**Background**

Cell culture laboratories grow cells in dishes, flasks and plates that need body heat, carbon dioxide and moist air for weeks. They need a CO2 incubator of about 200 litres for the bench. Staff look at the samples many times a day, and one mould spore can spoil a month's work.

**Goals**

- At least 200 L inside.
- Hold 37 °C, 5 % CO2 and at least 90 % humidity in rooms of 18 to 28 °C, without wetting the samples.
- Let staff see the samples without losing the atmosphere. After a full opening, CO2 is back at 5 % within 10 minutes.
- Four flat shelves, each for 6 kg of vessels, that don't tip when drawn halfway.
- At least 2 L of water, filled by hand and kept clean between fills.
- Everything loose in the chamber comes out without tools and stands steam at 121 °C. The rest is wiped with 70 % ethanol.
- A failed controller must not overheat the samples.
- A way in for a customer's probe with a 25 mm plug.
- Works cost of 1,900 euros or less.

**Constraints**

- 3,000 a year.
- Bench place 950 mm wide, 850 mm deep and 1,000 mm high, with pipes and cords. The front is free.
- Mass up to 110 kg, ready for use but without samples.
- 230 V through an IEC 60320 C14 inlet, and up to 450 W, since five units share a 10 A circuit.
- CO2 at 1 bar from hose of 4 to 6 mm bore.
- A changeover contact, 30 V and 2 A, for the building's alarm.
- Any door opens past a right angle, with one hand and no more than 50 N.
- The maker is a sheet-metal works with its own moulding. Its deburring drum takes pieces up to 300 mm, and it stocks no germicidal alloys.

## Design

**One kelvin from rain**

At 37 °C and 95 % humidity the dew point is about 36 °C. Any surface 1 K colder than the air gets wet, so every wall must be warm, not only the air. A single heater in the air stream loses for that reason.

The other loads are modest. Four shelves at 6 kg, the water and the steel of chamber and fittings come to about 53 kg, or 520 N on the chamber's supports.

**Warm walls without a water jacket**

A water jacket keeps temperature well through a power cut. Around the five closed faces, 1.85 m², a 25 mm jacket holds 46 kg of water. On a cabinet of about 90 kg that breaks the 110 kg limit, and it adds a welded tank to the cost.

I use foil heaters on the chamber, then an air gap, then foam against the shell. Floor and roof get 45 W each, the back 40 W, the sides 50 W each, the mouth 45 W and the outer door 70 W: 345 W.

The loss in an 18 °C room is far lower. About 2.1 m² of 25 mm foam passes 2.1 × 0.035 / 0.025 × 19 = 56 W, and the door's 16 mm foam some 23 W. The rest is for warming up.

The chamber hangs on ten glass-filled PBT mounts, 40 mm long. A screw enters each end and the two don't meet, so no mount is a metal path across the gap.

**Two doors, one view**

With one insulated door, each look would spill the gas. I put a 5 mm glass door behind a heated outer door, whose warmth keeps the glass clear.

The pane is 676 × 734 mm and weighs 6.2 kg. It must be toughened after drilling, which is done outside. Toughened glass this size may bow by about 2.2 mm, so the silicone gasket has a soft lip that bends by 3 mm. A quarter-turn knob wedges a tongue behind a steel keeper.

The outer door needs no latch. A magnetic gasket pulls it onto the galvanised front frame, seals it and lets go at a pull. Display and touch screen sit on this door, where they can be read with everything shut.

**Shelves on pressed walls**

A loose rack would add uprights and rails to buy, wash and sterilise. Instead, eleven rests at 50 mm pitch are pressed into each side wall, with stoppers above the lower ten that catch a shelf as it tips. One pressing turned round makes both sides, and another makes both floor and roof. The cost aim decides this.

The trays are 620 × 450 mm in 1 mm stainless steel, with 504 holes of 9 mm for rising air. Front and rear rims carry the span. With the tray's own 2.1 kg, 80 N × 620 / 8 = 6,200 N mm over two rims of 24 mm³ gives 129 N/mm², under two thirds of the yield of 304.

**Air over water, gas in, damp out**

A 100 mm fan draws air through the top of a rear duct and sends it down across the water, under a sloping cover and up through the trays. The pan is 260 × 360 mm inside its rim and 35 mm high. The floor heater is a zone of its own and sets the evaporation. Excess moisture condenses on a cooled 8 mm aluminium bar above the pan, not on the samples.

The chamber is 304, which kills nothing. A UV-C LED therefore treats the water, shielded by duct and cover, and the door switch cuts it.

A CO2 sensor inside would sit in wet gas and in the way of cleaning. It sits behind the chamber in a heated foam box, and the fan's back vanes drive a sample through it. The valve's 0.5 mm orifice passes about 3 L/min at 1 bar. Refilling takes 230 L × 5 % / 3 = about 4 minutes.

**When the controller fails**

A second thermistor and comparator drop two relays: one feeds the three mains heating zones, the other signals the building. Behind that, a cut-out on the roof heater opens at 65 °C and thermal fuses at 77 °C.

**What 3,000 a year asks of the shapes**

- Shell, frame and door skin are cut and folded galvanised sheet, 1 to 2 mm, powder-coated except at the rear, with bare earth points.
- Chamber walls, door liner and pan are pressed, so their corners are round. The pan's walls lean 10° and those of the liner's recess 4°.
- Trays are punched and folded.
- Bead foam is moulded with 1° of draft.
- Knob, grip, display housing, fan and mounts are injection-moulded.
- Most small steel pieces go through the drum. The large panels don't fit it, and their edges must be brushed by hand or outside before coating. Trays, duct, pan and pan cover are over 300 mm too, and staff lift them out with their hands, so their bare edges get the same brushing, which adds labour.

**Bought parts**

Heaters, motor, gas valve, CO2 sensor, cooler, UV probe, relays, supply, touch screen, C14 inlet with fuse, hoses and filters are bought. The gas inlet's barb is stepped for hose of 4 to 6 mm bore.

**Order of assembly**

1. Weld the chamber and stick on its heaters.
2. Join it to the front frame by gasket and mounts, with a foam collar between.
3. Weld base, sides, bulkhead and deck; fit feet and foam.
4. Slide frame and chamber in from the front.
5. Fit and wire the rear bay from behind, then close it and fit the top cover.
6. Fit fan, duct, pan, cover and trays.
7. Hang the glass door, then the outer door, and thread its conduit.

**Check against the brief**

- Volume: met, about 230 L after the pressed walls.
- Climate in rooms of 18 to 28 °C: to be tested. There is no humidity sensor; water temperature and the cooled bar set it.
- View without loss: met for the gas by the glass door, whose gasket lip bends 3 mm against 2.2 mm of bow. With the outer door open the pane cools, so how long it stays clear in an 18 °C room is to be tested.
- CO2 within 10 minutes: to be tested; 4 minutes worked.
- Shelves: 6 kg, spread evenly, met for strength in place, at 129 N/mm². Sag, and a loaded shelf half drawn, are to be tested.
- Water: met, about 3.0 L to the brim; 2 L stands some 23 mm deep. The UV's effect is to be tested.
- Loose fittings: met for removal; the fan has a knurled nut and the duct lifts off its pins. The polypropylene fan's shape after repeated steam is to be tested.
- Ethanol: stainless steel, glass and silicone bear it; the powder coat, the ABS parts and the PVC door seal are to be tested.
- Overheating: to be tested with the controller disabled.
- Probe: met, with a 30 mm bore for the plug. Whole, the port's cap and stopper would leave its cable no passage, so both are slit to the middle; how tightly they close round a cable is to be tested.
- Cost: not costed; parts and labour must be priced against the 1,900 euros before release. Shared pressings, no rack and no water jacket serve it.
- Volume a year: the tools suit 3,000; the hand brushing remains as labour.
- Bench place: met, 822 mm wide over the conduit, 739 mm deep from grip to cord guard, 905 mm high. Of the 850 mm depth, 111 mm is left for the gas hose's bend.
- Mass: about 90 kg by estimate; to be weighed.
- Power: met, 345 W of heaters and about 30 W of 12 V loads, some 380 W with the supply's loss.
- Mains, gas and alarm connections: met, by a C14 inlet, a barb with crests of 5.2 and 6.6 mm for hose of 4 to 6 mm bore, and a changeover relay of 10 A on a terminal for 30 V and 2 A.
- Doors: both pass a right angle, and fold back past 200° where the left side is free. The outer door's pull, about 30 N by estimate, and the glass door's, about 5 N once its knob is turned with some 450 N mm, are to be tested against the 50 N.

Still open: near a 50 °C setting at full humidity, the sensor box loses its margin over the dew point, and the sensor could get wet. Either the box must be kept warmer, with a higher thermostat than its 55 °C one, or the highest setting must come down.

A risk I don't accept: on the control board, leads with the same kind of plug would fit each other's places and rely on labels, and a swap could leave the UV-C on with the door open or put the overheating limit out of action. So each of the 17 leads is to have a plug keyed to its own place. Two of its eight ways are blocked, the board lacks just those two pins, and a shroud lets the plug in only one way round. That gives 8 × 7 / 2 = 28 patterns, more than enough. Only the plugs' places, 16 mm apart, are in the model yet; plugs, pins and shrouds must be chosen to fit them.

design.py (build123d, millimetres) builds the pieces and their assembly, and ends with product, the parts list, where each made piece names the folder of its shop programs. Its other words: bodies: what moves as one, the first standing still; joins: how the copies of a body hold; joints: a tree, each at 0 in the pose drawn; after: joints that move first; holds_by: the pair that keeps a setting, or hand, or load; lifts_off: kept on by its weight, or free to be pulled out; loose: taken away before the rest moves; stops: copies that meet at the end of a range; followers: pushed along until they touch; cables: drawn only; order: each copy with the way it comes from, and how far; show: about six seconds of the product at work; comes_out: pulls right out; slings: cloth or cord fast to two bodies; bends: pressed aside as the other moves; in_place: wound, tied or threaded where it sits; carries: the load of its use; yearly: how many are made in a year; spec: the ratings, loads, sizes and flows of such a product. Part 1 of 3:

FILE: design.py
"""CO2 cell culture incubator, 230 L. Cabinet and door panels are drawn about the cabinet's origin: floor, middle, front face."""
from math import asin, cos, degrees, radians, sin, tan

from build123d import *

W, D, H, FOOT_H = 770, 625, 905, 25
T, FRAME_T, BASE_T, S = 1, 1.5, 2, 0.8       # shell, front frame, base and stainless sheet
X, IN = W / 2, W / 2 - T                     # outer and inner face of the sides
PILOT, CLEAR, CLINCH, PLUG = 3.2, 4.5, 6.4, 5.5   # holes for 4.2 tapping screws, M5 clinch nuts and plugs
FEET = [(x, y) for x in (-369, 369) for y in (22, 602)]
DECK_Z, BAY_Y, FOAM, FOAM_Y = 104, 565, 25, 40
TOP_SCREWS, FRAME_SCREW = [(20, 890), (312, 890)], (15, 482)
DECK_SCREWS = [(-300, 88), (300, 88)]
RAIL_SCREWS = [(x, 896) for x in (-310, -105, 105, 310)]   # the top cover's flanges to front frame and connector panel
ACCESS_Y, ACCESS_Z, ACCESS_SCREWS = (96, 524), (22, 100), [(106, 60), (514, 60)]
CONDUIT_D, CONDUIT_HOLE, CONDUIT_X, CONDUIT_Y = 16, (62, 45), -424, -42
CONDUIT_KNEE, CONDUIT_RISE, CONDUIT_TAIL = -195, 30, 36   # its smooth end rises into the door
CONDUIT_END = (CONDUIT_KNEE + CONDUIT_TAIL * cos(radians(CONDUIT_RISE)), CONDUIT_Y, CONDUIT_HOLE[1] + CONDUIT_TAIL * sin(radians(CONDUIT_RISE)))
CLIPS, CLIP_SCREW_Y, DOOR_INLET = [-289, -215], -24, (-178.5, CONDUIT_Y)
CORD_D, CORD_REACH = 9, 13                   # clamps at both ends of the door's wires
DOOR_CLAMP, BAY_CLAMP = (-135, CONDUIT_Y + CORD_REACH), (350, 135)
SAMPLE_PORT, PORT_PLATE, PLATE_SCREWS, FRONT_PLUG = (-10, 50), (-20, 55), [(-52, 50), (12, 50)], (309, 44)
DOOR_SWITCH, SWITCH_TRAVEL = (300, 68), 4

# Outer door
DOOR_Y, DOOR_BACK, DOOR_Z, GRIP_T = -57, -9, 54, 3
DOOR_X = X - GRIP_T
DOOR_OPEN, DOOR_SWING = 120, 205.5           # in use, and folded back against the side
GRIP_Y, GRIP_R, GRIP_TIP, GRIP_Z, GRIP_SCREWS = -90, 17, 354, (75, 885), [(-42, 152), (-42, 810)]
HINGE_Z, HINGE_PITCH, HINGE_HOLE_Y = (132, 830), 40, 17.5
PIVOT, HINGE_T, THRUST, PIN_GRIP, END_PLAY = (-397, -2.5), 2.5, 1.6, 77, 0.4
HINGE_STEP, HINGE_H = (HINGE_T + THRUST) / 2, PIN_GRIP - END_PLAY - HINGE_T - THRUST
HINGE_HOLES = [(PIVOT[1] + HINGE_HOLE_Y, z + s * HINGE_PITCH / 2) for z in HINGE_Z for s in (-1, 1)]
DOOR_HOLES = [(PIVOT[1] - HINGE_HOLE_Y, z) for _, z in HINGE_HOLES]
LINER_Y, RECESS, RECESS_Y, DOOR_FOAM, DOOR_LIP = DOOR_BACK + S, (720, 750), -35, 16, 280
LINER_SCREWS = [(x, z) for x in (-374, -250, 0, 250, 374) for z in (66 if abs(x) < DOOR_LIP else 92, 895)]
SEAL_W, SEAL_H, SEAL_B = 756, 788, 14   # magnetic gasket

# Display
DISPLAY, DISPLAY_Z, DISPLAY_WALL, PANE_T = (200, 280, 24), 655, 3, 2
PANE, PANE_R, PANE_GAP = (DISPLAY[0] - 6, DISPLAY[1] - 6), 1.5, 0.5   # the gap is a side
SCREEN, SCREEN_UP, USB_DOWN = (154, 86), 35, 84
USB_HOLE, USB_MOUTH, USB_TONGUE, USB_GAP = (6.5, 14), (5.1, 12.5), (1.84, 11.1), 2.62   # USB 2.0 type A: shell, contact tongue and the room beside it
DISPLAY_SCREWS, DISPLAY_CABLE = (-75, 75), (0, 610)
HOOK_Y, HOOK_NOSE = 136, 4                   # the housing's hooks slide up behind the door's skin
HOOK_SLOTS = [(x, DISPLAY_Z + HOOK_Y - 6) for x in DISPLAY_SCREWS]
VENTS = [(4 * i - 57 + 2 * (j % 2), 7.6 + 2.2 * j) for j in range(5) for i in range(29)]

# Chamber
CH_W, CH_D, CH_H, CH_R, CH_Y, CH_Z = 643, 523, 700, 20, 5, 495
CH_BACK, CH_FLOOR, BACK_RIM, WALL_H = CH_Y + CH_D, CH_Z - CH_H / 2, 20, 650
WALL_D = CH_D - BACK_RIM
FIELD, REST_PITCH, RESTS, FIRST_REST, REST_SLOPE = 9.5, 50, 11, -229, 15
STOPPERS, STOPPER_L, STOPPER_RAMP = (-120, 0, 120), 100, (25, 7)   # the underside rises at both ends: run and rise
RIDGE_Y, RIDGE_H = 60, 4
TRAY, TRAY_HOLE, TRAY_PITCH, TRAY_GRID = (620, 450, 12), 9, (24, 20), (24, 21)
TRAY_SINK = (CH_W / 2 - FIELD - TRAY[0] / 2 + 2 * T) * tan(radians(REST_SLOPE)) + 2 * T * (1 - 1 / cos(radians(REST_SLOPE)))
TRAY_Z = [CH_Z + FIRST_REST + 3 * k * REST_PITCH - TRAY_SINK for k in range(4)]
PORT, PORT_BORE, CAP_D, CAP_H, SLIT = (-262, 580), 30, 70, 25, 0.3   # cap and stopper are slit with a knife, for a probe's cable
DUCT_W, DUCT_Y, DUCT_Z, DUCT_PINS, KEYHOLE = 430, 485, (200, 820), [(-180, 790), (180, 790)], 9
INTAKE_HOLE, INTAKE_PITCH, INTAKE_GRID = 6, 9, (9, 9)
PAN, PAN_RIM, COVER_W, COVER_L, COVER_SLOPE, COVER_H = (260, 360, 35), 10, DUCT_W + 4, 354, 3, 70
COVER_Y, COVER_DROP, COVER_LIFT = DUCT_Y - 2.5, 8, 10.9   # it hangs on two pins of the duct, and its front lifts until it meets the lowest tray
COVER_PINS = [(x, CH_FLOOR + COVER_H - COVER_DROP) for x, _ in DUCT_PINS]
MOUNT_X, MOUNT_L, LUG_T, MOUNT_Z = 343, 40, 2, {"front": (184, 806), "rear": (230, CH_Z, 760)}
LUG_REACH = MOUNT_X - CH_W / 2 - S
MOUNTS = {end: [(s * MOUNT_X, z) for s in (-1, 1) for z in zs] for end, zs in MOUNT_Z.items()}
MAT, BACK_MAT, DOOR_MAT, MAT_T = (580, 350), (480, 350), (600, 640), 1   # foil heaters
MAT_Y, BACK_MAT_Z, MOUTH_BAND, RUNG = 270, 450, (13, 39), 10

# Glass door
GLASS, GLASS_R, GLASS_Y = (676, 734, 5), 30, -12
GLASS_OPEN, GLASS_SWING = 110, 207.7         # in use, and folded back into the outer door
GLASS_PIVOT, GLASS_HINGE_Z, GLASS_BOLT_X, BOLT_PITCH, LEAF_T, BRACKET_T = (-348, -25), (290, 700), -305, 30, 2, 3
LEAF_PLAY = 1.4                              # each leaf stands on its lower washer, and has this room under the upper
LEAF_Z = [z - LEAF_PLAY / 2 for z in GLASS_HINGE_Z]
GLASS_BOLTS = [(GLASS_BOLT_X, z + s * BOLT_PITCH / 2) for z in LEAF_Z for s in (-1, 1)]
CLEVIS_SCREWS = [(GLASS_PIVOT[0], z + s * HINGE_PITCH / 2) for z in GLASS_HINGE_Z for s in (-1, 1)]
KNOB_X, KNOB_D, KNOB_H, KNOB_WALL, SEAT_T, POST_H, PEG_R, TONGUE_H = 308, 48, 18, 2.5, 2, 9.6, 14, 5.5
SQUEEZE = 3                                  # of the gasket's lip: more than a toughened pane may bow
KEEPER_X, KEEPER_T, KEEPER_SCREWS = 348, 3, (-26, -46)

# Rear bay: x and z of each unit on the bulkhead, and its case's width, height and depth
BAY = {"motor": (0, 755, 42, 42, 36), "sensor": (30, 847, 100, 50, 42), "strap": (30, 831, 160, 30, 56), "valve": (-150, 681, 24, 30, 35), "cooler": (0, 225, 44, 44, 24),
       "probe": (-70, 680, 14, 14, 14), "limit": (70, 680, 14, 14, 14), "lamp": (-60, 220, 14, 14, 14), "supply": (270, 550, 99, 82, 30), "terminals": (285, 725, 74, 22, 16),
       "floor": (150, 650, 36, 45, 23), "wall": (230, 650, 36, 45, 23), "door": (310, 650, 36, 45, 23), "safety": (150, 560, 30, 32, 30), "alarm": (70, 560, 30, 32, 30)}
EAR, LOOM_Y = 7, 612
BAY_SCREWS = [(x + s * (w / 2 + EAR), z) for x, z, w, *_ in BAY.values() for s in (-1, 1)]
# CO2 in; sensor return in the suction of the fan's back vanes; sensor feed beyond their rim; vent; sample port
NIPPLES, GAS_Y, ELBOW, ORIFICE = [(-150, 640), (0, 796), (60, 796), (-240, 700), (-120, 260)], 590, 25, 0.5
NIPPLE_D, NIPPLE_BORE, NIPPLE_SPIGOT, NIPPLE_L = 8, 4, 6, BAY_Y + 1.5 - CH_BACK - S
SENSOR_BOX, BOX_WALL, BOX_HEATER, BOX_MAT = (150, 108, 54), 10, (30, 804), (124, 32)   # keeps sensor and both its hoses near 45 C
ROD_D, RODS = 8, [BAY[unit][:2] for unit in ("cooler", "lamp")]
PROBE_D, PROBE_L, PROBES = 3, 75, [BAY[unit][:2] for unit in ("probe", "limit")]   # 38 of the sheath stand in the duct's air
BOOT_HOLE, LEAD_HOLE, CUT_OUT_Y = 20, (210, 740), 360
EARTHS = [(358, z) for z in (735, 710, 685, 660)]   # the first takes the incoming earth alone
DOOR_EARTH, LINER_EARTH, ROOF_EARTH = (-90, -30), (-70, 88), (240, 480)
FRAME_EARTH, TOP_EARTH, PANEL_EARTH, COVER_EARTH = (250, 68), (595, 891), (215, 835), (330, 610)
BOARD, BOARD_AT, BOARD_Y, TRIMMER = (170, 100, 1.6), (250, 400), BAY_Y - T + 8, (72, 22)
BOARD_HOLES = [(x, y) for x in (-80, 0, 80) for y in (-45, 45)]
PLUGS = {name: (x, y) for y, row in ((-36, "valve probe motor sensor wall door floor box supply"), (36, "lamp cooler switch display liner alarm safety limit"))
         for x, name in zip(range(-67, 62, 16), row.split())}   # places only; each plug is keyed to its own
STANDOFFS = [(BOARD_AT[0] + x, BOARD_AT[1] + y) for x, y in BOARD_HOLES]
PANEL_Z, PANEL_FLANGE, INLET, MAINS_SWITCH, ALARM_OUT, GAS_INLET = 770, 15, (342, 835), (265, 835), (170, 835), (-150, 835)
GUARD_Z, GUARD_H, GUARD_SCREWS = 834, 22, [(306, 822), (306, 846)]
PANEL_SCREWS, COVER_SCREWS = ([(x, z) for x in (-373, 373) for z in zs] for zs in ((785, 875), (60, 410, 750)))
LOUVRE, LOUVRE_PITCH, LOUVRE_GRID, LOUVRE_Z = (40, 4), (50, 10), (12, 6), (200, 700)

FRONT, BACK, LEFT, RIGHT, DOWN = Rot(90, 0, 0), Rot(-90, 0, 0), Rot(0, -90, 0), Rot(0, 90, 0), Rot(180, 0, 0)   # where +z is turned
CUT = Mode.SUBTRACT


def front(y):
    return Plane.XZ.offset(-y)


def side(x):
    return Plane.YZ.offset(x)


def level(z):
    return Plane.XY.offset(z)


def span(a, b, z0, z1):
    return [(a, z0), (b, z0), (b, z1), (a, z1)]


def mirrored(half):
    return half + [(-x, z) for x, z in half[::-1]]


def prism(plane, points, depth, r=0, mode=Mode.ADD):
    """A polygon with rounded corners, extruded from the plane."""
    with BuildSketch(plane) as sketch:
        Polygon(*points, align=None)
        if r:
            fillet(sketch.vertices(), r)
    extrude(sketch.sketch, depth, dir=plane.z_dir, mode=mode)


def slab(plane, w, h, depth, r=0, at=((0, 0),), taper=0, mode=Mode.ADD):
    """Rectangles, extruded from the plane."""
    with BuildSketch(plane) as sketch, Locations(*at):
        RectangleRounded(w, h, r) if r else Rectangle(w, h)
    extrude(sketch.sketch, depth, taper=taper, mode=mode)


def rods(plane, d, depth, at=((0, 0),), taper=0, mode=Mode.ADD):
    """Circles, extruded from the plane."""
    with BuildSketch(plane) as sketch, Locations(*at):
        Circle(d / 2)
    extrude(sketch.sketch, depth, taper=taper, mode=mode)


def holes(plane, d, at=((0, 0),), reach=4):
    rods(plane.offset(-reach), d, 2 * reach, at, mode=CUT)


def edges_at(part, z):
    return part.edges().filter_by_position(Axis.Z, z - 0.01, z + 0.01)


def bent(plane, line, width, t=T, r=None):
    """Sheet folded along its middle line, with an inside radius of one thickness unless r is given."""
    line = [Vector(p) for p in line]
    normals = [Vector(0, 0, 1).cross(b - a).normalized() for a, b in zip(line, line[1:])]
    corners = list(zip(line, normals[:1] + normals, normals + normals[-1:]))
    left, right = ([p + (a + b) * way * t / 2 / (1 + a.dot(b)) for p, a, b in corners] for way in (1, -1))
    with BuildSketch(plane) as section:
        Polygon(*left, *right[::-1], align=None)
        for (_, a, b), *pair in list(zip(corners, left, right))[1:-1]:
            for corner, radius in zip(pair if a.cross(b).Z > 0 else pair[::-1], (r or t, (r or t) + t)):
                fillet(section.vertices().sort_by_distance(corner)[0], radius)
    extrude(section.sketch, width, dir=plane.z_dir)


def turned(profile):
    """A piece revolved about z from (radius, z) points."""
    with BuildPart() as part:
        with BuildSketch(Plane.XZ):
            Polygon(*profile, align=None)
        revolve(axis=Axis.Z)
    return part.part


def piped(path, r, d, bore=0):
    """Rod or hose along a path with bends of radius r."""
    with BuildPart() as part:
        with BuildLine() as line:
            FilletPolyline(*path, radius=r)
        with BuildSketch(Plane(line.wire() @ 0, z_dir=line.wire() % 0)):
            Circle(d / 2)
            if bore:
                Circle(bore / 2, mode=CUT)
        sweep(path=line.wire())
    return part.part


# ---------------------------------------------------------------- cabinet
# The panels of cabinet and door are too large to tumble: their cut edges are brushed to 0.2 before coating, and drawn square
# Trays, duct, pan and pan cover get the same brushing, and stay bare
def make_base():
    x, z, y0, y1 = IN - BASE_T / 2, FOOT_H + BASE_T / 2, FRAME_T + BASE_T / 2, D - T - BASE_T / 2
    with BuildPart() as base:
        for start, end in ((6, CONDUIT_HOLE[0] - 14), (CONDUIT_HOLE[0] + 14, D - 6)):
            bent(front(end), [(-x, z + 19), (-x, z), (x, z), (x, z + 19)], end - start, BASE_T)
        bent(side(2 * BASE_T - IN), [(y0, z + 11), (y0, z), (y1, z), (y1, z + 19)], 2 * IN - 4 * BASE_T, BASE_T)
        holes(level(z), 11, FEET)
    return base.part


def make_side(way):
    x = way * (X - T / 2)
    with BuildPart() as panel:
        bent(level(FOOT_H), [(x, 0), (x, D - T / 2), (way * (X - 22), D - T / 2)], H - 2 * T - FOOT_H)
        prism(side(x - T / 2), span(0, D - 2 * T, FOOT_H, H), T)
        holes(side(x), CLEAR, [*TOP_SCREWS, FRAME_SCREW])
        holes(side(x), PLUG, HINGE_HOLES)
        holes(side(x), 22, [CONDUIT_HOLE])
        holes(front(D), PILOT, PANEL_SCREWS + COVER_SCREWS)
        if way > 0:
            holes(side(x), PILOT, ACCESS_SCREWS)
            prism(side(x - T), span(ACCESS_Y[0] + 20, ACCESS_Y[1] - 20, 47, 87), 2 * T, 4, CUT)
    return panel.part


def make_deck():
    x, z = IN - T / 2, DECK_Z - T / 2
    with BuildPart() as deck:
        bent(front(BAY_Y - T), [(-x, z - 14), (-x, z), (x, z), (x, z - 14)], BAY_Y - T - FOAM_Y)
        bent(side(2 * T - IN), [(FRAME_T + T / 2, z - 25), (FRAME_T + T / 2, z), (BAY_Y - T, z)], 2 * IN - 4 * T)
        holes(front(FRAME_T), PILOT, DECK_SCREWS)
    return deck.part


def lead_throughs(plane, reach):
    """What passes from the chamber to the rear bay."""
    holes(plane, 10, RODS + PROBES, reach)
    holes(plane, BOOT_HOLE, [BAY["motor"][:2]], reach)
    holes(plane, 12, NIPPLES, reach)
    holes(plane, PORT_BORE + 4, [PORT], reach)
    holes(plane, 22, [LEAD_HOLE], reach)


def make_bulkhead():
    x, y = IN - T / 2, BAY_Y - T / 2
    with BuildPart() as wall:
        bent(level(DECK_Z), [(-x, y + 20), (-x, y), (x, y), (x, y + 20)], H - 30 - DECK_Z)
        prism(front(BAY_Y), span(2 * T - IN, IN - 2 * T, DECK_Z, H - 2 * T), T)
        lead_throughs(front(y), 4)
        holes(front(y), CLEAR, MOUNTS["rear"])
        holes(front(y), PILOT, BAY_SCREWS)
        holes(front(y), 4.2, STANDOFFS)
        holes(front(y), 4, [*EARTHS, BAY_CLAMP])
    return wall.part


def make_front_frame():
    x, y = IN - FRAME_T / 2, FRAME_T / 2
    with BuildPart() as frame:
        bent(level(FOOT_H + 22), [(-x, 35), (-x, y), (x, y), (x, 35)], H - FOOT_H - 52, FRAME_T)
        prism(front(FRAME_T), span(2 * FRAME_T - IN, IN - 2 * FRAME_T, FOOT_H, H), FRAME_T)
        slab(front(FRAME_T), CH_W + 4, CH_H + 4, FRAME_T, CH_R + 2, [(0, CH_Z)], mode=CUT)
        holes(front(0), 4, [FRAME_EARTH])
        holes(front(0), CLEAR, MOUNTS["front"] + DECK_SCREWS + RAIL_SCREWS)
        holes(front(0), CLINCH, CLEVIS_SCREWS)
        holes(front(0), PILOT, [*PLATE_SCREWS, *((KEEPER_X, CH_Z + z) for z in KEEPER_SCREWS)])
        holes(front(0), 10, [DOOR_SWITCH])
        holes(front(0), 10.5, [SAMPLE_PORT])
        holes(front(0), PLUG, [FRONT_PLUG])
        for way in (-1, 1):
            holes(side(way * x), CLINCH, HINGE_HOLES)
            holes(side(way * x), PILOT, [FRAME_SCREW])
    return frame.part


def make_top_cover():  # its rear flange laps outside the connector panel, so that a spill runs off
    x, z, y0, y1 = IN - T / 2, H - T / 2, FRAME_T + T / 2, D + 1.5 * T
    with BuildPart() as cover:
        bent(front(D - 2 * T), [(-x, z - 24), (-x, z), (x, z), (x, z - 24)], D - 4 * T - FRAME_T)
        bent(side(2 * T - IN), [(y0, z - 18), (y0, z), (y1, z), (y1, z - 18)], 2 * IN - 4 * T)
        holes(front(y0), PILOT, RAIL_SCREWS)
        holes(front(y1), CLEAR, RAIL_SCREWS)
        holes(side(x), 4, [TOP_EARTH])
        for way in (-1, 1):
            holes(side(way * x), PILOT, TOP_SCREWS)
    return cover.part


def make_access_plate():
    with BuildPart() as plate:
        prism(side(0), span(*ACCESS_Y, *ACCESS_Z), T, 3)
        holes(side(0), CLEAR, ACCESS_SCREWS)
    return plate.part


def make_port_plate():
    with BuildPart() as plate:
        slab(front(0), 80, 26, T, 2, [PORT_PLATE])
        holes(front(0), CLEAR, PLATE_SCREWS)
        holes(front(0), 10.5, [SAMPLE_PORT])
    return plate.part


def rear_sheet(edge, far):
    """A sheet across the back; its edge at the seam is folded in between the sides' flanges."""
    way = 1 if far > edge else -1
    prism(front(T), span(2 * T - X, X - 2 * T, edge + way * 2 * T, far), T)
    bent(side(23 - X), [(T / 2, far), (T / 2, edge + way * T / 2), (T - PANEL_FLANGE, edge + way * T / 2)], W - 46)


def make_connector_panel():
    with BuildPart() as panel:
        rear_sheet(PANEL_Z, H - 2 * T)
        holes(front(0), CLEAR, PANEL_SCREWS)
        holes(front(0), PILOT, GUARD_SCREWS + RAIL_SCREWS)
        holes(front(0), 10.5, [GAS_INLET])
        holes(front(0), 4, [PANEL_EARTH])
        slab(front(T), 27.5, 31.5, T, at=[INLET], mode=CUT)
        slab(front(T), 19.2, 12.9, T, at=[MAINS_SWITCH, ALARM_OUT], mode=CUT)
    return panel.part


def make_rear_cover():
    with BuildPart() as cover:
        rear_sheet(PANEL_Z - 0.5, FOOT_H + 5)
        with BuildSketch(front(T)), Locations([(0, z) for z in LOUVRE_Z]), GridLocations(*LOUVRE_PITCH, *LOUVRE_GRID):
            SlotOverall(*LOUVRE)
        extrude(amount=T, mode=CUT)
        holes(front(0), CLEAR, [*COVER_SCREWS, (BOARD_AT[0] + TRIMMER[0], BOARD_AT[1] - TRIMMER[1])])   # the last is for setting the high limit
        holes(front(0), 4, [COVER_EARTH])
        holes(front(0), PORT_BORE + 4, [PORT])
    return cover.part


def make_cord_guard():  # bridges the cord's angled IEC 60320 C13 plug and keeps it in the inlet
    foot, riser, leg, y = GUARD_SCREWS[0][0] - 10, INLET[0] - 21, X - 4.5, GUARD_H + T / 2
    with BuildPart() as guard:
        bent(level(GUARD_Z - 22), [(foot, T / 2), (riser, T / 2), (riser, y), (leg, y), (leg, 0)], 44)
        holes(front(0), CLEAR, GUARD_SCREWS)
    return guard.part


def foam_panel(w, h, t=FOAM):
    with BuildPart() as panel:
        slab(level(t), w, h, -t, 5, taper=1)
    return panel.part


def make_side_foam():
    return foam_panel(H - 28 - DECK_Z, BAY_Y - T - FOAM_Y)


def make_top_foam():
    return foam_panel(2 * (IN - FOAM - 1), BAY_Y - T - FOAM - FOAM_Y)


def make_back_foam():
    with BuildPart() as panel:
        with Locations((0, (H - 2 * T + DECK_Z) / 2)):
            add(foam_panel(2 * (IN - FOAM - 1), H - 2 * T - DECK_Z))
        lead_throughs(Plane.XY, FOAM)
        holes(Plane.XY, 16, MOUNTS["rear"], FOAM)
        holes(Plane.XY, 10, BAY_SCREWS, 8)
        holes(Plane.XY, 16, NIPPLES, 3)
    return panel.part


MOUTH_FOAM = FOAM_Y - FRAME_T - 0.5


def make_mouth_foam():  # a collar between the front frame and the other panels, drawn from the frame's back
    with BuildPart() as collar:
        with Locations((0, CH_Z - (H - T + DECK_Z) / 2)):
            add(foam_panel(2 * (IN - 10), H - 3 * T - DECK_Z, MOUTH_FOAM))
        slab(Plane.XY, CH_W + 16, CH_H + 16, MOUTH_FOAM, CH_R + 8, taper=1, mode=CUT)
        slab(Plane.XY, W, 44, 10, at=[(0, CH_Z - H)], taper=1, mode=CUT)
        rods(Plane.XY, 14, MOUTH_FOAM, [(x, CH_Z - z) for x, z in MOUNTS["front"]], taper=1, mode=CUT)
        holes(Plane.XY, 12, [*((x, CH_Z - z) for x, z in CLEVIS_SCREWS), *((KEEPER_X, -z) for z in KEEPER_SCREWS)], 8)
    return collar.part


def cable_notch():  # its sides lean, so that the mould shuts off at 5 degrees
    with BuildPart() as notch:
        slab(Plane.XY, 10, 2 * BOX_WALL + 4, 6, at=[(6, SENSOR_BOX[1] / 2)], taper=5)
    return notch.part


def make_sensor_box():
    w, h, d = SENSOR_BOX
    with BuildPart() as cap:
        slab(Plane.XY, w, h, d, 8, taper=1)
        slab(Plane.XY, w - 2 * BOX_WALL, h - 2 * BOX_WALL, d - BOX_WALL, 3, taper=1, mode=CUT)
        add(cable_notch(), mode=CUT)
    return cap.part


def make_sensor_strap():
    w, h, d = BAY["strap"][2:]
    x, y = (SENSOR_BOX[0] + BASE_T) / 2, BASE_T / 2
    with BuildPart() as strap:
        bent(level(-h / 2), mirrored([(w / 2 + 2 * EAR, y), (x, y), (x, d - y)]), h, BASE_T)
        holes(front(0), CLEAR, [(s * (w / 2 + EAR), 0) for s in (-1, 1)])
    return strap.part


# ---------------------------------------------------------------- chamber
def boss(length, height, depth, over, under, ends, r, off, ramp=None):
    """A ramped boss below y = 0; its faces lean from the pull by the angles over, under and ends, and lie off inside the wall's face."""
    over, under, ends = (tan(radians(a)) for a in (over, under, ends))
    with BuildPart() as part:
        prism(side(-length), [(2 * over, -2), (-depth * over, depth), (depth * under - height, depth), (-2 * under - height, -2)], 2 * length)
        prism(front(10), [(-length / 2 - 2 * ends, -2), (length / 2 + 2 * ends, -2), (length / 2 - depth * ends, depth), (depth * ends - length / 2, depth)], height + 20, mode=Mode.INTERSECT)
        if ramp:
            run, rise = ramp
            for s in (-1, 1):
                split(bisect_by=Plane((s * (length / 2 - run), -height, 0), z_dir=(-s * rise / run, 1, -under)))
        if off:
            offset(amount=-off, kind=Kind.INTERSECTION)
        fillet(part.edges().group_by(Axis.Z)[-1], r - off)
    return part.part


def embossed(w, h, y, bosses, r, off):
    """The form of a pressed face: a block with bosses whose roots are blended."""
    with BuildPart() as form:
        slab(level(-off), w, h, -30, at=[(0, y)])
        add(bosses)
        face = form.faces().filter_by(Plane.XY).filter_by(lambda f: f.inner_wires())[0]
        fillet([edge for root in face.inner_wires() for edge in root.edges()], r + off)
    return form.part


def course(stoppers):
    """One pitch of the wall: a tray rest, and under it the stoppers that keep the next tray from tipping; their ramps lead a tipped tray down."""
    face, back = (embossed(384, REST_PITCH, -21, [boss(370, 17, 10, REST_SLOPE, 35, 45, 2.8, off),
                                                  *(Pos(x, -20) * boss(STOPPER_L, 15, 6, 35, 25, 65, 2.8, off, STOPPER_RAMP) for x in stoppers)], 1.6, off) for off in (0, S))
    return face - back


def make_chamber_side():
    face, back = (embossed(WALL_D, WALL_H, 0, Pos(0, 295) * boss(430, 590, FIELD, 60, 60, 60, 8, off), 4, off) for off in (0, S))
    rests = [(0, FIRST_REST + k * REST_PITCH, FIELD) for k in range(RESTS)]
    with BuildPart() as wall:
        add(face - back)
        slab(level(FIELD - 2), 384, RESTS * REST_PITCH, 4, mode=CUT)
        with Locations(rests[0]):
            add(course([]))
        with Locations(rests[1:]):
            add(course(STOPPERS))
    return wall.part


def floor_form(off):
    """The room over the floor, off outside its face. The ridge lifts the pan over the gasket; in the roof it stops drips."""
    with BuildPart() as form:
        slab(front(CH_Y + WALL_D), CH_W + 2 * off, 100 + 2 * off, WALL_D, CH_R + off, [(0, 50)])
        with Locations((0, RIDGE_Y + 12)):
            add(boss(360, 24, RIDGE_H, 65, 65, 65, 6, off), mode=CUT)
    return form.part


def make_chamber_floor():  # the roof is the same pressing
    with BuildPart() as floor:
        add(floor_form(S) - floor_form(0))
        split(bisect_by=level((CH_H - WALL_H) / 2), keep=Keep.BOTTOM)
    return floor.part


def back_form(off):
    with BuildPart() as form:
        slab(level(-off), CH_W + 2 * off, CH_H + 2 * off, 50, CH_R + off)
        fillet(form.edges().group_by(Axis.Z)[0], 15 + off)
    return form.part


BACK_HOLES = {5: DUCT_PINS, NIPPLE_SPIGOT: NIPPLES, 12: RODS + PROBES, BOOT_HOLE: [BAY["motor"][:2]], PORT_BORE + 2: [PORT]}


def make_chamber_back():
    with BuildPart() as back:
        add(back_form(S) - back_form(0))
        split(bisect_by=level(BACK_RIM), keep=Keep.BOTTOM)
        for d, places in BACK_HOLES.items():
            holes(Plane.XY, d, [(x, z - CH_Z) for x, z in places])
    return back.part


def tube(d, bore, length):
    with BuildPart() as part:
        rods(Plane.XY, d, length)
        rods(Plane.XY, bore, length, mode=CUT)
    return part.part


def make_port_tube():  # access port, 30 bore
    return tube(PORT_BORE + 2, PORT_BORE, 110)


NIPPLE = [(NIPPLE_BORE / 2, -1.5), (NIPPLE_SPIGOT / 2 - 0.05, -1.5), (NIPPLE_SPIGOT / 2 - 0.05, 0), (NIPPLE_D / 2, 0),
          *((r, NIPPLE_L + z) for r, z in ((NIPPLE_D / 2, 0), (2.45, 0), (2.45, 8), (2.7, 8), (2.3, 12), (NIPPLE_BORE / 2, 12)))]


def make_nipple():  # reaches through the bulkhead, where its hose of 4 bore is pushed on by hand
    return turned(NIPPLE)


BOOT_R, SEAL_Z = BOOT_HOLE / 2, -14
BOOT_ROOM = [(4, SEAL_Z - 1), (4, SEAL_Z), (4.7, SEAL_Z), (4.7, SEAL_Z + 4), (5.5, SEAL_Z + 4), (BOOT_R - 1.4, -2.5), (BOOT_R - 1.4, 1.5)]


def make_seal_boot():  # its thin cone lets the lip seal follow a shaft that stands 1.5 off the wall's hole
    r = BOOT_R
    return turned([*BOOT_ROOM, (r + 2.5, 1.5), (r + 2.5, 0), (r + 0.1, 0), (r + 0.1, -S), (r + 0.8, -S), (r - 0.3, -2.5), (6.6, SEAL_Z + 4), (6.5, SEAL_Z - 1)])


def make_port_cap():
    with BuildPart() as cap:
        rods(Plane.XY, CAP_D, CAP_H, taper=2)
        fillet(cap.edges().sort_by(Axis.Z)[-1], 4)
        rods(Plane.XY, CAP_D - 6, CAP_H - 3, taper=2, mode=CUT)
        add(turned([(11.5, CAP_H - 3), (15.4, CAP_H - 3), (15.4, 3), (14, 0), (12, 0)]))
        slab(Plane.XY, SLIT, CAP_D, CAP_H, at=[(0, -CAP_D / 2)], mode=CUT)
    return cap.part


def headed_pin(body, neck):
    """A spigot for the weld, a body, a neck that takes the sheet, and a head."""
    z = body + neck
    return [(0, -1.5), (2.45, -1.5), (2.45, 0), (5, 0), (5, body), (3, body), (3, z), (5, z), (5, z + 1.5), (4, z + 2.5), (0, z + 2.5)]


DUCT_PIN, COVER_PIN = headed_pin(CH_BACK - DUCT_Y - 1, 1.5), headed_pin(1, 3)


def make_duct_pin():
    return turned(DUCT_PIN)


def make_cover_pin():
    return turned(COVER_PIN)


def make_lug():
    with BuildPart() as lug:
        bent(level(-9), [(LUG_T / 2 - LUG_REACH, -28), (LUG_T / 2 - LUG_REACH, -LUG_T / 2), (9, -LUG_T / 2)], 18, LUG_T)
        holes(front(0), CLEAR)
    return lug.part


def make_mount():  # thermal break: a screw enters each end and they don't meet
    return turned([(1.75, 0), (5.5, 0), (5.75, MOUNT_L / 2), (5.5, MOUNT_L), (1.75, MOUNT_L), (1.6, MOUNT_L / 2)])


def ring(section):
    """A section (outward from the chamber's face, forward from the frame) carried round the opening."""
    with BuildSketch() as opening:
        RectangleRounded(CH_W, CH_H, CH_R)
    with BuildPart() as part:
        with BuildSketch(Plane.XZ.offset(CH_R - CH_H / 2)), Locations((CH_W / 2, 0)):
            Polygon(*section, align=None)
        sweep(path=opening.wire())
    return part.part


def make_opening_gasket():  # one groove takes the frame; a bead in the other seals on the chamber, the lip, drawn unbent, on the glass
    tip = SQUEEZE - GLASS_Y - GLASS[2]
    return ring([(-2, -11), (0, -11), (0.4, -9.5), (0, -8), (0, -CH_Y), (S, -CH_Y), (S, -11), (2.6, -11), (2.6, -3.5), (7, -3.5), (7, -FRAME_T), (2, -FRAME_T), (2, 0),
                 (10, 0), (10, 1.5), (2, 1.5), (12.5, tip - 1.2), (12.5, tip), (11.6, tip), (-2, 1.5)])


def tray_holes():
    (px, py), (nx, ny) = TRAY_PITCH, TRAY_GRID
    return [((i - (nx - 0.5) / 2 + j % 2 / 2) * px, (j - (ny - 1) / 2) * py) for j in range(ny) for i in range(nx)]


def make_tray():
    w, d, h = TRAY
    x, y, rim, lip = (w - T) / 2, (d - T) / 2, d / 2 - 2 * T, w / 2 - 12
    with BuildPart() as tray:
        bent(side(-lip), [(-y, T - h), (-y, T / 2), (y, T / 2), (y, h)], 2 * lip)
        prism(front(d), [(s * (lip - cut), z) for s, cut, z in ((1, 0, 5), (1, 7, h), (-1, 7, h), (-1, 0, 5), (-1, 0, T - 5), (-1, 7, T - h), (1, 7, T - h), (1, 0, T - 5))], 2 * d, mode=Mode.INTERSECT)
        bent(front(rim), [(-x, h), (-x, T / 2), (x, T / 2), (x, h)], 2 * rim)
        for s in (-1, 1):
            for wall in (-w / 2, w / 2 - T):
                prism(side(wall), [(s * rim, 5), (s * rim, h), (s * (rim - 7), h)], T, mode=CUT)
        with Locations(tray_holes()):
            Hole(TRAY_HOLE / 2, 2 * T)
    return tray.part


def make_duct():
    x, y, (z0, z1) = (DUCT_W - S) / 2, DUCT_Y + S / 2, DUCT_Z
    with BuildPart() as duct:
        bent(level(z0), [(-x, CH_BACK), (-x, y), (x, y), (x, CH_BACK)], z1 - z0 - 2 * S, S)
        bent(side(2 * S - DUCT_W / 2), [(y, z0), (y, z1 - S / 2), (CH_BACK, z1 - S / 2)], DUCT_W - 4 * S, S)
        for wall in (-DUCT_W / 2, DUCT_W / 2 - S):   # skirts shut the UV in at the sides
            prism(side(wall), [(DUCT_Y + 2 * S, z0), (CH_BACK, z0), (CH_BACK, CH_FLOOR + 17), (CH_BACK - 15, CH_FLOOR + 2), (DUCT_Y + 2 * S, CH_FLOOR + 2)], S)
        holes(front(y), 5, COVER_PINS)
        with BuildSketch(front(y + S)):
            with Locations(BAY["motor"][:2]), GridLocations(INTAKE_PITCH, INTAKE_PITCH, *INTAKE_GRID):
                Circle(INTAKE_HOLE / 2)
            with Locations([(px, pz - KEYHOLE) for px, pz in DUCT_PINS]):
                Circle(5.5)
                with Locations((0, 4)):
                    SlotOverall(16, 6.4, rotation=90)
        extrude(amount=2 * S, mode=CUT)
    return duct.part


def pan_form(off):
    """The room in and over the pan, off outside its face."""
    w, d, h = PAN
    lean, wall = tan(radians(10)), off / cos(radians(10))
    with BuildPart() as form:
        slab(level(h + 10), w + 2 * (10 * lean + wall), d + 2 * (10 * lean + wall), S - off - h - 10, 40 + wall, taper=10)
        fillet(form.edges().group_by(Axis.Z)[0], 8 + off)
        slab(level(h - off), w + 120, d + 120, 20)
        fillet(form.faces().filter_by(Plane.XY).filter_by(lambda f: f.inner_wires())[0].inner_wires()[0].edges(), 5 - off)
    return form.part


def make_pan():
    with BuildPart() as pan:
        add(pan_form(S) - pan_form(0))
        slab(Plane.XY, PAN[0] + 2 * PAN_RIM, PAN[1] + 2 * PAN_RIM, PAN[2], 48, mode=Mode.INTERSECT)
    return pan.part


def make_pan_cover():  # drawn with its top level, from its rear edge; the legs are cut so that it slopes
    x, drop = (COVER_W - S) / 2, tan(radians(COVER_SLOPE))
    foot = COVER_H / cos(radians(COVER_SLOPE))
    with BuildPart() as cover:
        bent(front(-2 * S), [(-x, -foot), (-x, -S / 2), (x, -S / 2), (x, -foot)], COVER_L - 4 * S, S)
        bent(side(2 * S - COVER_W / 2), [(-S / 2, -COVER_DROP - 3), (-S / 2, -S / 2), (S / 2 - COVER_L, -S / 2), (S / 2 - COVER_L, -32)], COVER_W - 4 * S, S)
        for leg in (-COVER_W / 2, COVER_W / 2 - S):
            prism(side(leg), [(-10, -5), (10, -5), (10, 4 - foot), (-10, 1 - foot)], S)
        prism(side(-COVER_W), [(0, -foot), (0, 1.5 - foot), (-COVER_L, COVER_L * drop - foot), (-COVER_L, -foot)], 2 * COVER_W, mode=CUT)
        slab(side(-COVER_W), 50, 10, 2 * COVER_W, 4, [(y, -35) for y in (-310, -250, -190)], mode=CUT)
        slab(front(S), 6.6, 16, 3 * S, 3.2, [(px, -COVER_DROP - 4.95) for px, _ in COVER_PINS], mode=CUT)   # notches drop over the pins' necks
    return cover.part


def make_fan():
    with BuildPart() as fan:
        rods(Plane.XY, 100, 2, taper=1)
        rods(level(2), 12, 10, taper=1)
        slab(level(2), 19, 2, 28, at=PolarLocations(39.5, 12).local_locations, taper=0.6)
        slab(Plane.XY, 33, 2, -4, at=PolarLocations(32.5, 6).local_locations, taper=1)   # back vanes drive the sensor's sample
        with BuildSketch():
            Circle(3.05)
            with Locations((3.55, 0)):
                Rectangle(3, 8, mode=CUT)
        extrude(amount=12, mode=CUT)
    return fan.part


BAR_PATH, BAR_R, SET_SCREW_Y = [(0, BAY_Y + 12, 0), (0, CH_BACK - 26, 0), (0, CH_BACK - 26, -32)], 16, 7


def make_condensing_bar():  # drips into the pan
    return piped(BAR_PATH, BAR_R, ROD_D)


# ---------------------------------------------------------------- glass door
GLASS_HOLES = {8: GLASS_BOLTS, 10: [(KNOB_X, CH_Z)]}


def make_glass():
    with BuildPart() as glass:
        slab(Plane.XY, *GLASS, GLASS_R)
        for d, places in GLASS_HOLES.items():
            holes(Plane.XY, d, [(x, z - CH_Z) for x, z in places], GLASS[2])
    return glass.part


def clevis(web_y, height, t):
    """Two ears for a 6 pin on the z axis, folded forward from a web whose back lies at web_y."""
    y, z = web_y - t / 2, (height - t) / 2
    with BuildPart() as part:
        bent(side(-8), [(-7, -z), (y, -z), (y, z), (-7, z)], 16, t)
        fillet(part.edges().filter_by(Axis.Z).group_by(Axis.Y)[0], 6)
        holes(Plane.XY, 6.2, reach=height)
    return part.part


def make_glass_bracket():
    with BuildPart() as bracket:
        add(clevis(-GLASS_PIVOT[1], PIN_GRIP - END_PLAY, BRACKET_T))
        holes(front(-GLASS_PIVOT[1]), 5.5, [(0, s * HINGE_PITCH / 2) for s in (-1, 1)])
    return bracket.part


LEAF_H = PIN_GRIP - END_PLAY - 2 * (BRACKET_T + THRUST) - LEAF_PLAY


def make_glass_leaf():
    y, x = GLASS_Y - 1 - GLASS_PIVOT[1], GLASS_BOLT_X - GLASS_PIVOT[0]
    with BuildPart() as leaf:
        add(clevis(y, LEAF_H, LEAF_T))
        prism(front(y), span(-8, x + 12, 2 * LEAF_T - LEAF_H / 2, LEAF_H / 2 - 2 * LEAF_T), LEAF_T)
        fillet(leaf.edges().filter_by(Axis.Y).group_by(Axis.X)[-1], 6)
        holes(front(y), 5.5, [(x, s * BOLT_PITCH / 2) for s in (-1, 1)])
    return leaf.part


def make_knob_seat():  # bonded to the glass, which seals the hole and holds the stop peg against turning
    r = KNOB_D / 2
    with BuildPart() as seat:
        add(turned([(2.7, -4), (4.8, -4), (4.9, 0), (r, 0), (r - 0.05, SEAT_T), (4, SEAT_T), (3.9, POST_H), (2.75, POST_H), (2.6, 0)]))
        rods(level(SEAT_T), 5, 4, [(-PEG_R, 0)], taper=1)
    return seat.part


def make_knob():  # stands on its rim, so that the keeper can't cock it
    r, rib, rim = KNOB_D / 2, degrees(asin(3.45 / PEG_R)), level(SEAT_T)
    ceiling, hub = KNOB_H - KNOB_WALL, 6.5
    with BuildPart() as knob:
        rods(rim, KNOB_D, KNOB_H - SEAT_T, taper=1.5)
        fillet(knob.edges().sort_by(Axis.Z)[-1], 3)
        rods(rim, 5, KNOB_H - SEAT_T - 4, PolarLocations(r - 1.2, 10, 45, 300).local_locations, taper=1.5)
        prism(rim, span(0, KEEPER_X + 6 - KNOB_X, -8, 8), TONGUE_H - SEAT_T, 3)
        prism(side(r + 2), [(-8, TONGUE_H - 1.5), (-3, TONGUE_H), (-8, TONGUE_H)], 30, mode=CUT)   # lead-in
        rods(rim, KNOB_D - 2 * KNOB_WALL, ceiling - SEAT_T, taper=1.5, mode=CUT)
        slab(level(KNOB_H - 2), 14, 2, 5 - KNOB_H, at=[PolarLocations(15.5, 1, a).local_locations[0] for a in (180 + rib, 90 - rib)], taper=0.5)
        add(turned([(4.15, SEAT_T + 0.3), (6.3, SEAT_T + 0.3), (6.4, hub), (10.6, hub), (10.9, KNOB_H - 2), (4.15, KNOB_H - 2)]))
        rods(level(KNOB_H), 17.4, POST_H - 0.6 - KNOB_H, taper=1, mode=CUT)
        fillet(edges_at(knob, ceiling), KNOB_WALL / 2)
        fillet(edges_at(knob, hub).filter_by(GeomType.CIRCLE).sort_by(SortBy.RADIUS)[0], KNOB_WALL / 2)
        fillet(edges_at(knob, POST_H - 0.6).sort_by(SortBy.RADIUS)[-1], 0.5)   # as large as the wave washer's seat allows
    return knob.part


def make_keeper():
    foot, lip = -KEEPER_T / 2, GLASS_Y - TONGUE_H - KEEPER_T / 2
    with BuildPart() as keeper:
        bent(side(-8), [(foot, -55), (foot, -13), (lip, -13), (lip, 8), (lip - 5, 20)], 16, KEEPER_T)
        holes(front(0), CLEAR, [(0, z) for z in KEEPER_SCREWS])
    return keeper.part


# ---------------------------------------------------------------- outer door
def make_door_skin():
    x0, x1, z0, z1, y0, y1 = T / 2 - X, DOOR_X - T / 2, DOOR_Z + T / 2, H - T / 2, DOOR_Y + T / 2, DOOR_BACK - T / 2
    with BuildPart() as skin:
        bent(level(DOOR_Z + 2 * T), [(x0 + 17, y1), (x0, y1), (x0, y0), (x1, y0), (x1, y1), (x1 - 17, y1)], H - DOOR_Z - 4 * T)
        bent(side(2 * T - X), [(y1 - 1.5 * T, z0), (y0, z0), (y0, z1), (y1 - 1.5 * T, z1)], X + DOOR_X - 4 * T)
        for z, lip in ((z0, 22), (z1, -18)):
            bent(side(-DOOR_LIP), [(y1, z + lip), (y1, z), (y1 - 5, z)], 2 * DOOR_LIP)
        for ends in ((2 * T - X, -DOOR_LIP - T), (DOOR_LIP + T, DOOR_X - 2 * T)):   # beside its lip the top runs on over the liner's edge, and keeps spills out
            prism(level(H - T), span(*ends, y1 - 5, LINER_Y + 0.5), T)
        holes(side(x0), CLINCH, DOOR_HOLES)
        holes(side(x1), CLINCH, DOOR_HOLES)
        holes(side(x1), PILOT, GRIP_SCREWS)
        holes(front(y1), PILOT, LINER_SCREWS)
        holes(level(z0), PILOT, [(x, CLIP_SCREW_Y) for x in CLIPS])
        slab(level(DOOR_Z), 33, 14.6, T, 7, [DOOR_INLET], mode=CUT)
        holes(level(z0), 4, [DOOR_EARTH, DOOR_CLAMP])
        holes(front(y0), 12, [DISPLAY_CABLE])
        slab(front(DOOR_Y + T), 3, 12.6, T, 0.5, HOOK_SLOTS, mode=CUT)
    return skin.part


def grip_section():
    x = X - GRIP_T / 2
    return [(x, DOOR_BACK), (x, GRIP_Y + 2.5), (GRIP_TIP - 3, GRIP_Y + GRIP_T / 2)]


def grip_lip():
    """The outline of the curled lip, seen from the front."""
    z0, z1 = GRIP_Z
    with BuildSketch() as lip:
        Polygon((X + 5, z0 - 4), (X + 5, z1 + 4), (GRIP_TIP, z1 - 19), (GRIP_TIP, z0 + 19), align=None)
        fillet(lip.vertices().group_by(Axis.X)[0], 18)
    return lip.sketch


def make_grip():
    lip = grip_lip()
    with BuildPart() as grip:
        bent(level(DOOR_Z), grip_section(), H - DOOR_Z, GRIP_T, GRIP_R)
        with BuildSketch(front(DOOR_Y)):
            Polygon(*span(GRIP_TIP - 10, X + 5, DOOR_Z, H), align=None)
            add(lip, mode=CUT)
        extrude(amount=DOOR_Y - GRIP_Y + 1, mode=CUT)
        holes(side(X), PLUG, DOOR_HOLES)
        holes(side(X), CLEAR, GRIP_SCREWS)
    return grip.part


LINER_HOLES = {CLEAR: [*LINER_SCREWS, LINER_EARTH]}


def liner_form(off):
    with BuildPart() as form:
        slab(level(5), RECESS[0] + 2 * off, RECESS[1] + 2 * off, RECESS_Y - LINER_Y - 5 - off, 20 + off, taper=4)
        fillet(form.edges().group_by(Axis.Z)[0], 3 + off)
        slab(level(-off), W + 80, H + 80, 20)
        fillet(form.faces().filter_by(Plane.XY).filter_by(lambda f: f.inner_wires())[0].inner_wires()[0].edges(), 3.2 - off)
    return form.part


def make_door_liner():  # drawn from its back, about the middle of the recess
    with BuildPart() as liner:
        add(liner_form(S) - liner_form(0))
        prism(level(-40), span(2 - DOOR_X, DOOR_X - 2, CH_Z - H + 2, CH_Z - DOOR_Z - 2), 50, 3, Mode.INTERSECT)
        for d, places in LINER_HOLES.items():
            holes(Plane.XY, d, [(x, CH_Z - z) for x, z in places])
    return liner.part


def make_door_foam():
    with BuildPart() as panel:
        add(foam_panel(RECESS[0], RECESS[1] + 20, DOOR_FOAM))
        prism(Plane.XY, span(DISPLAY_CABLE[0] - 5, DISPLAY_CABLE[0] + 5, CH_Z - DISPLAY_CABLE[1], RECESS[1]), 8, mode=CUT)
        holes(Plane.XY, 14, [(DISPLAY_CABLE[0], CH_Z - DISPLAY_CABLE[1])], FOAM)
        holes(Plane.XY, 26, [(x, CH_Z - z) for x, z in HOOK_SLOTS], 6)
    return panel.part


SEAL_OUTLINE = mirrored([(7, 0), (7, 0.8), (2.4, 2.8), (5.6, 4.8), (5.6, -LINER_Y)])
SEAL_HOLES = [mirrored([(5.5, 0.8), (1.1, 2.8), (4.4, 4.8)]), span(-5, 5, 5.4, -LINER_Y - 0.6)]


def door_seal(length):  # the magnet draws the pocket onto the frame, and the bellows gives 1 either way; mitred
    with BuildPart() as seal:
        prism(side(-length / 2), SEAL_OUTLINE, length)
        for hole in SEAL_HOLES:
            prism(side(-length / 2), hole, length, mode=CUT)
        b = SEAL_B / 2
        prism(Plane.XY, [(-length / 2, b), (length / 2, b), (length / 2 - SEAL_B, -b), (SEAL_B - length / 2, -b)], 10, mode=Mode.INTERSECT)
    return seal.part


def make_seal_rail():
    return door_seal(SEAL_W)


def make_seal_upright():
    return door_seal(SEAL_H)

def make_hinge_leaf():  # the same leaf serves cabinet and door
    web, z = -X - PIVOT[0] - HINGE_T, (HINGE_H - HINGE_T) / 2
    root = web - HINGE_T
    with BuildPart() as leaf:
        bent(front(30), [(root - 1, -z), (web + HINGE_T / 2, -z), (web + HINGE_T / 2, z), (root - 1, z)], 23, HINGE_T)
        with BuildSketch(level(-z - HINGE_T / 2), level(z - HINGE_T / 2)) as ears:
            Polygon((root, 30), (root - 1, 30), (-7, 2), (-7, -7), (root, -7), align=None)
            fillet(ears.vertices().filter_by(lambda v: v.Y < 3), 5)
            Circle(3.1, mode=CUT)
        extrude(amount=HINGE_T)
        holes(side(web), 5.5, [(HINGE_HOLE_Y, HINGE_STEP + s * HINGE_PITCH / 2) for s in (-1, 1)], HINGE_T)
    return leaf.part


# ---------------------------------------------------------------- display, drawn from the door's face
def display_room():
    w, h, d = DISPLAY
    with BuildPart() as room:
        slab(Plane.XY, w - 2 * DISPLAY_WALL, h - 2 * DISPLAY_WALL, d - PANE_T - DISPLAY_WALL, 2, taper=1)
        fillet(room.edges().group_by(Axis.Z)[-1], DISPLAY_WALL / 2)
    return room.part


def make_display_housing():
    w, h, d = DISPLAY
    with BuildPart() as housing:
        slab(Plane.XY, w, h, d, 4, taper=1)
        chamfer(housing.edges().group_by(Axis.Z)[-1], 1)
        add(display_room(), mode=CUT)
        slab(level(d - PANE_T), PANE[0] + 2 * PANE_GAP, PANE[1] + 2 * PANE_GAP, PANE_T, PANE_R, mode=CUT)
        slab(level(d - 6), SCREEN[0] + 1, SCREEN[1] + 1, 6, 1, [(0, SCREEN_UP)], mode=CUT)
        for x in DISPLAY_SCREWS:   # hooks
            slab(level(d - 4), 2.2, 9, 4 - d, at=[(x, HOOK_Y - 3)], taper=0.6)
            prism(side(x - 0.9), [(HOOK_Y - 7.2, 0), (HOOK_Y, 0), (HOOK_Y, -T - 0.2), (HOOK_Y + HOOK_NOSE, -T - 0.6), (HOOK_Y + HOOK_NOSE, -5), (HOOK_Y - 7, -5)], 1.8)
        holes(front(-h / 2), 1.6, VENTS, 5)
        holes(front(-h / 2), 3.2, [(x, d / 2) for x in DISPLAY_SCREWS], 5)
        holes(front(-h / 2), 8, [(x, d / 2) for x in DISPLAY_SCREWS], 1.7)
        slab(side(w / 2 - 5), USB_HOLE[1], USB_HOLE[0], 6, 1, [(-USB_DOWN, d / 2)], mode=CUT)
    return housing.part


def make_display_pane():  # one unbroken cover glass with ground edges, printed black on its back round the screen
    with BuildPart() as pane:
        slab(Plane.XY, *PANE, PANE_T, PANE_R)
    return pane.part


def make_display_bracket():
    with BuildPart() as bracket:
        bent(side(-8), [(25, T / 2), (T / 2, T / 2), (T / 2, 17)], 16)
        holes(front(0), 2.3, [(0, DISPLAY[2] / 2)])
    return bracket.part


def make_usb_cap():
    blade, slot = [((USB_GAP - USB_MOUTH[0]) / 2, 0)], [((USB_GAP - 0.06) / 2, 0)]
    with BuildPart() as cap:
        slab(Plane.XY, 12, 22, 1.6, 1.5, [(0, -1)])
        slab(level(1.6), 12, 4, 0.8, 1.5, [(0, -10)])
        rods(level(1.6), 2, 2.5, [(3, 8)], taper=2)
        slab(Plane.XY, USB_MOUTH[0] - 0.1, USB_MOUTH[1] - 0.1, -8, 0.3)   # plug
        slab(Plane.XY, USB_MOUTH[0] - USB_GAP + 0.06, USB_TONGUE[1] + 0.2, -8, at=slot, mode=CUT)   # its slot clears the socket's contact tongue
        slab(level(-6.5), USB_GAP + 0.28, USB_MOUTH[1] + 0.5, -1.5, 0.8, blade)   # gripping bead
    return cap.part


def make_board():
    with BuildPart() as board:
        slab(Plane.XY, *BOARD)
        holes(Plane.XY, 3.2, BOARD_HOLES)
    return board.part


# ---------------------------------------------------------------- bought parts
def screw(d, length, head, high, tip=0.5):
    with BuildPart() as part:
        add(turned([(0, -length), (d * 0.38 if tip < 1 else d * 0.1, -length), (d / 2, tip - length), (d / 2, 0), (head / 2, 0), (head / 2, high * 0.45), (head * 0.3, high), (0, high)]))
        slab(level(high), head * 0.5, head * 0.12, -high * 0.5, at=[Location(), Rot(0, 0, 90)], mode=CUT)
    return part.part


def nut(d, flats, high, dome=0):
    with BuildPart() as part:
        with BuildSketch():
            RegularPolygon(flats / 2, 6, major_radius=False)
        extrude(amount=high)
        if dome:
            rods(level(high), flats - 0.4, dome)
            fillet(part.edges().sort_by(Axis.Z)[-1], flats * 0.4)
        rods(Plane.XY, d, high + dome / 3, mode=CUT)
    return part.part


def barb(hole, wall):
    """The profile of a shank that snaps behind a wall."""
    return [(hole / 2 - 0.1, 0), (hole / 2 - 0.1, -wall), (hole / 2 + 0.3, -wall), (hole / 2 - 0.4, -wall - 3)]


def plug(head, hole, wall=T):
    return turned([(0, 1.5), (head / 4, 1.5), (head / 2 - 0.6, 0.9), (head / 2, 0), *barb(hole, wall), (hole / 2 - 1.2, -wall - 3), (hole / 2 - 1.2, 0), (0, 0)])


def grommet(bore, hole, wall, lip=2):
    r, rim = hole / 2, hole / 2 + lip
    return turned([(bore / 2, 1.5), (rim, 1.5), (rim, 0), (r, 0), (r, -wall), (r + 0.6, -wall), (r, -wall - 1.5), (bore / 2, -wall - 1.5)])


def box(w, h, d):
    with BuildPart() as part:
        slab(Plane.XY, w, h, d)
    return part.part


def make_foot():
    with BuildPart() as foot:
        rods(Plane.XY, 26, 3)
        rods(level(3), 28, 9)
        fillet(foot.edges().sort_by(Axis.Z)[-1], 4)
        rods(level(12), 10, 33)
    return foot.part


def make_conduit():
    (y, z), x = CONDUIT_HOLE, CONDUIT_X
    path = [(5 - X, y, z), (x, y, z), (x, CONDUIT_Y, z), (CONDUIT_KNEE, CONDUIT_Y, z), CONDUIT_END]
    route = FilletPolyline(*path, radius=34).wire()
    ribs = [Plane(route @ (s / route.length), z_dir=route % (s / route.length)).location for s in (0.2, *range(7, int(route.length) - CONDUIT_TAIL - 10, 4))]
    with BuildPart() as conduit:
        add(piped(path, 34, CONDUIT_D - 2.4, 11))
        add([place * tube(CONDUIT_D, 12, 2.2) for place in ribs])
    return conduit.part


def make_clip(width, d=CONDUIT_D, reach=CLIP_SCREW_Y - CONDUIT_Y):
    rise = d / 2 + 1
    with BuildPart() as clip:
        rods(side(-width / 2), 2 * rise, width)
        prism(side(-width / 2), span(0, reach + 6, rise - 2, rise), width)
        holes(side(0), d, reach=width)
        holes(level(rise), CLEAR, [(0, reach)])
    return clip.part


def make_side_heater():  # a ladder of wire under foil, whose rungs lie on the flat lands between the tray rests
    first = FIRST_REST - REST_PITCH + 7.5
    with BuildPart() as ladder:
        slab(Plane.XY, 390, RUNG, MAT_T, at=[(0, first + k * REST_PITCH) for k in range(RESTS)])
        slab(Plane.XY, 8, (RESTS - 1) * REST_PITCH, MAT_T, at=[(x, first + (RESTS - 1) * REST_PITCH / 2) for x in (-191, 191)])
    return ladder.part


def make_mouth_heater():  # a foil strip round the chamber's front edge
    return ring([(r, -y) for r, y in span(S, S + MAT_T, *MOUTH_BAND)])


def make_box_heater():  # lies behind both of the sensor's hoses, and is notched round their grommets
    with BuildPart() as mat:
        slab(Plane.XY, *BOX_MAT, MAT_T)
        slab(Plane.XY, 18, 26, MAT_T, 6, [(x - BOX_HEATER[0], BOX_HEATER[1] - z + 4) for x, z in NIPPLES[1:3]], mode=CUT)
    return mat.part


def unit(name):
    """The case of a bay unit, with the flange that is screwed to the bulkhead."""
    w, h, d = BAY[name][2:]
    pitch = w + 2 * EAR
    with BuildPart() as part:
        slab(front(2), pitch + 12, min(h, 24), 2, 3)
        slab(front(d), w, h, d, 2)
        holes(front(0), CLEAR, [(-pitch / 2, 0), (pitch / 2, 0)])
    return part.part
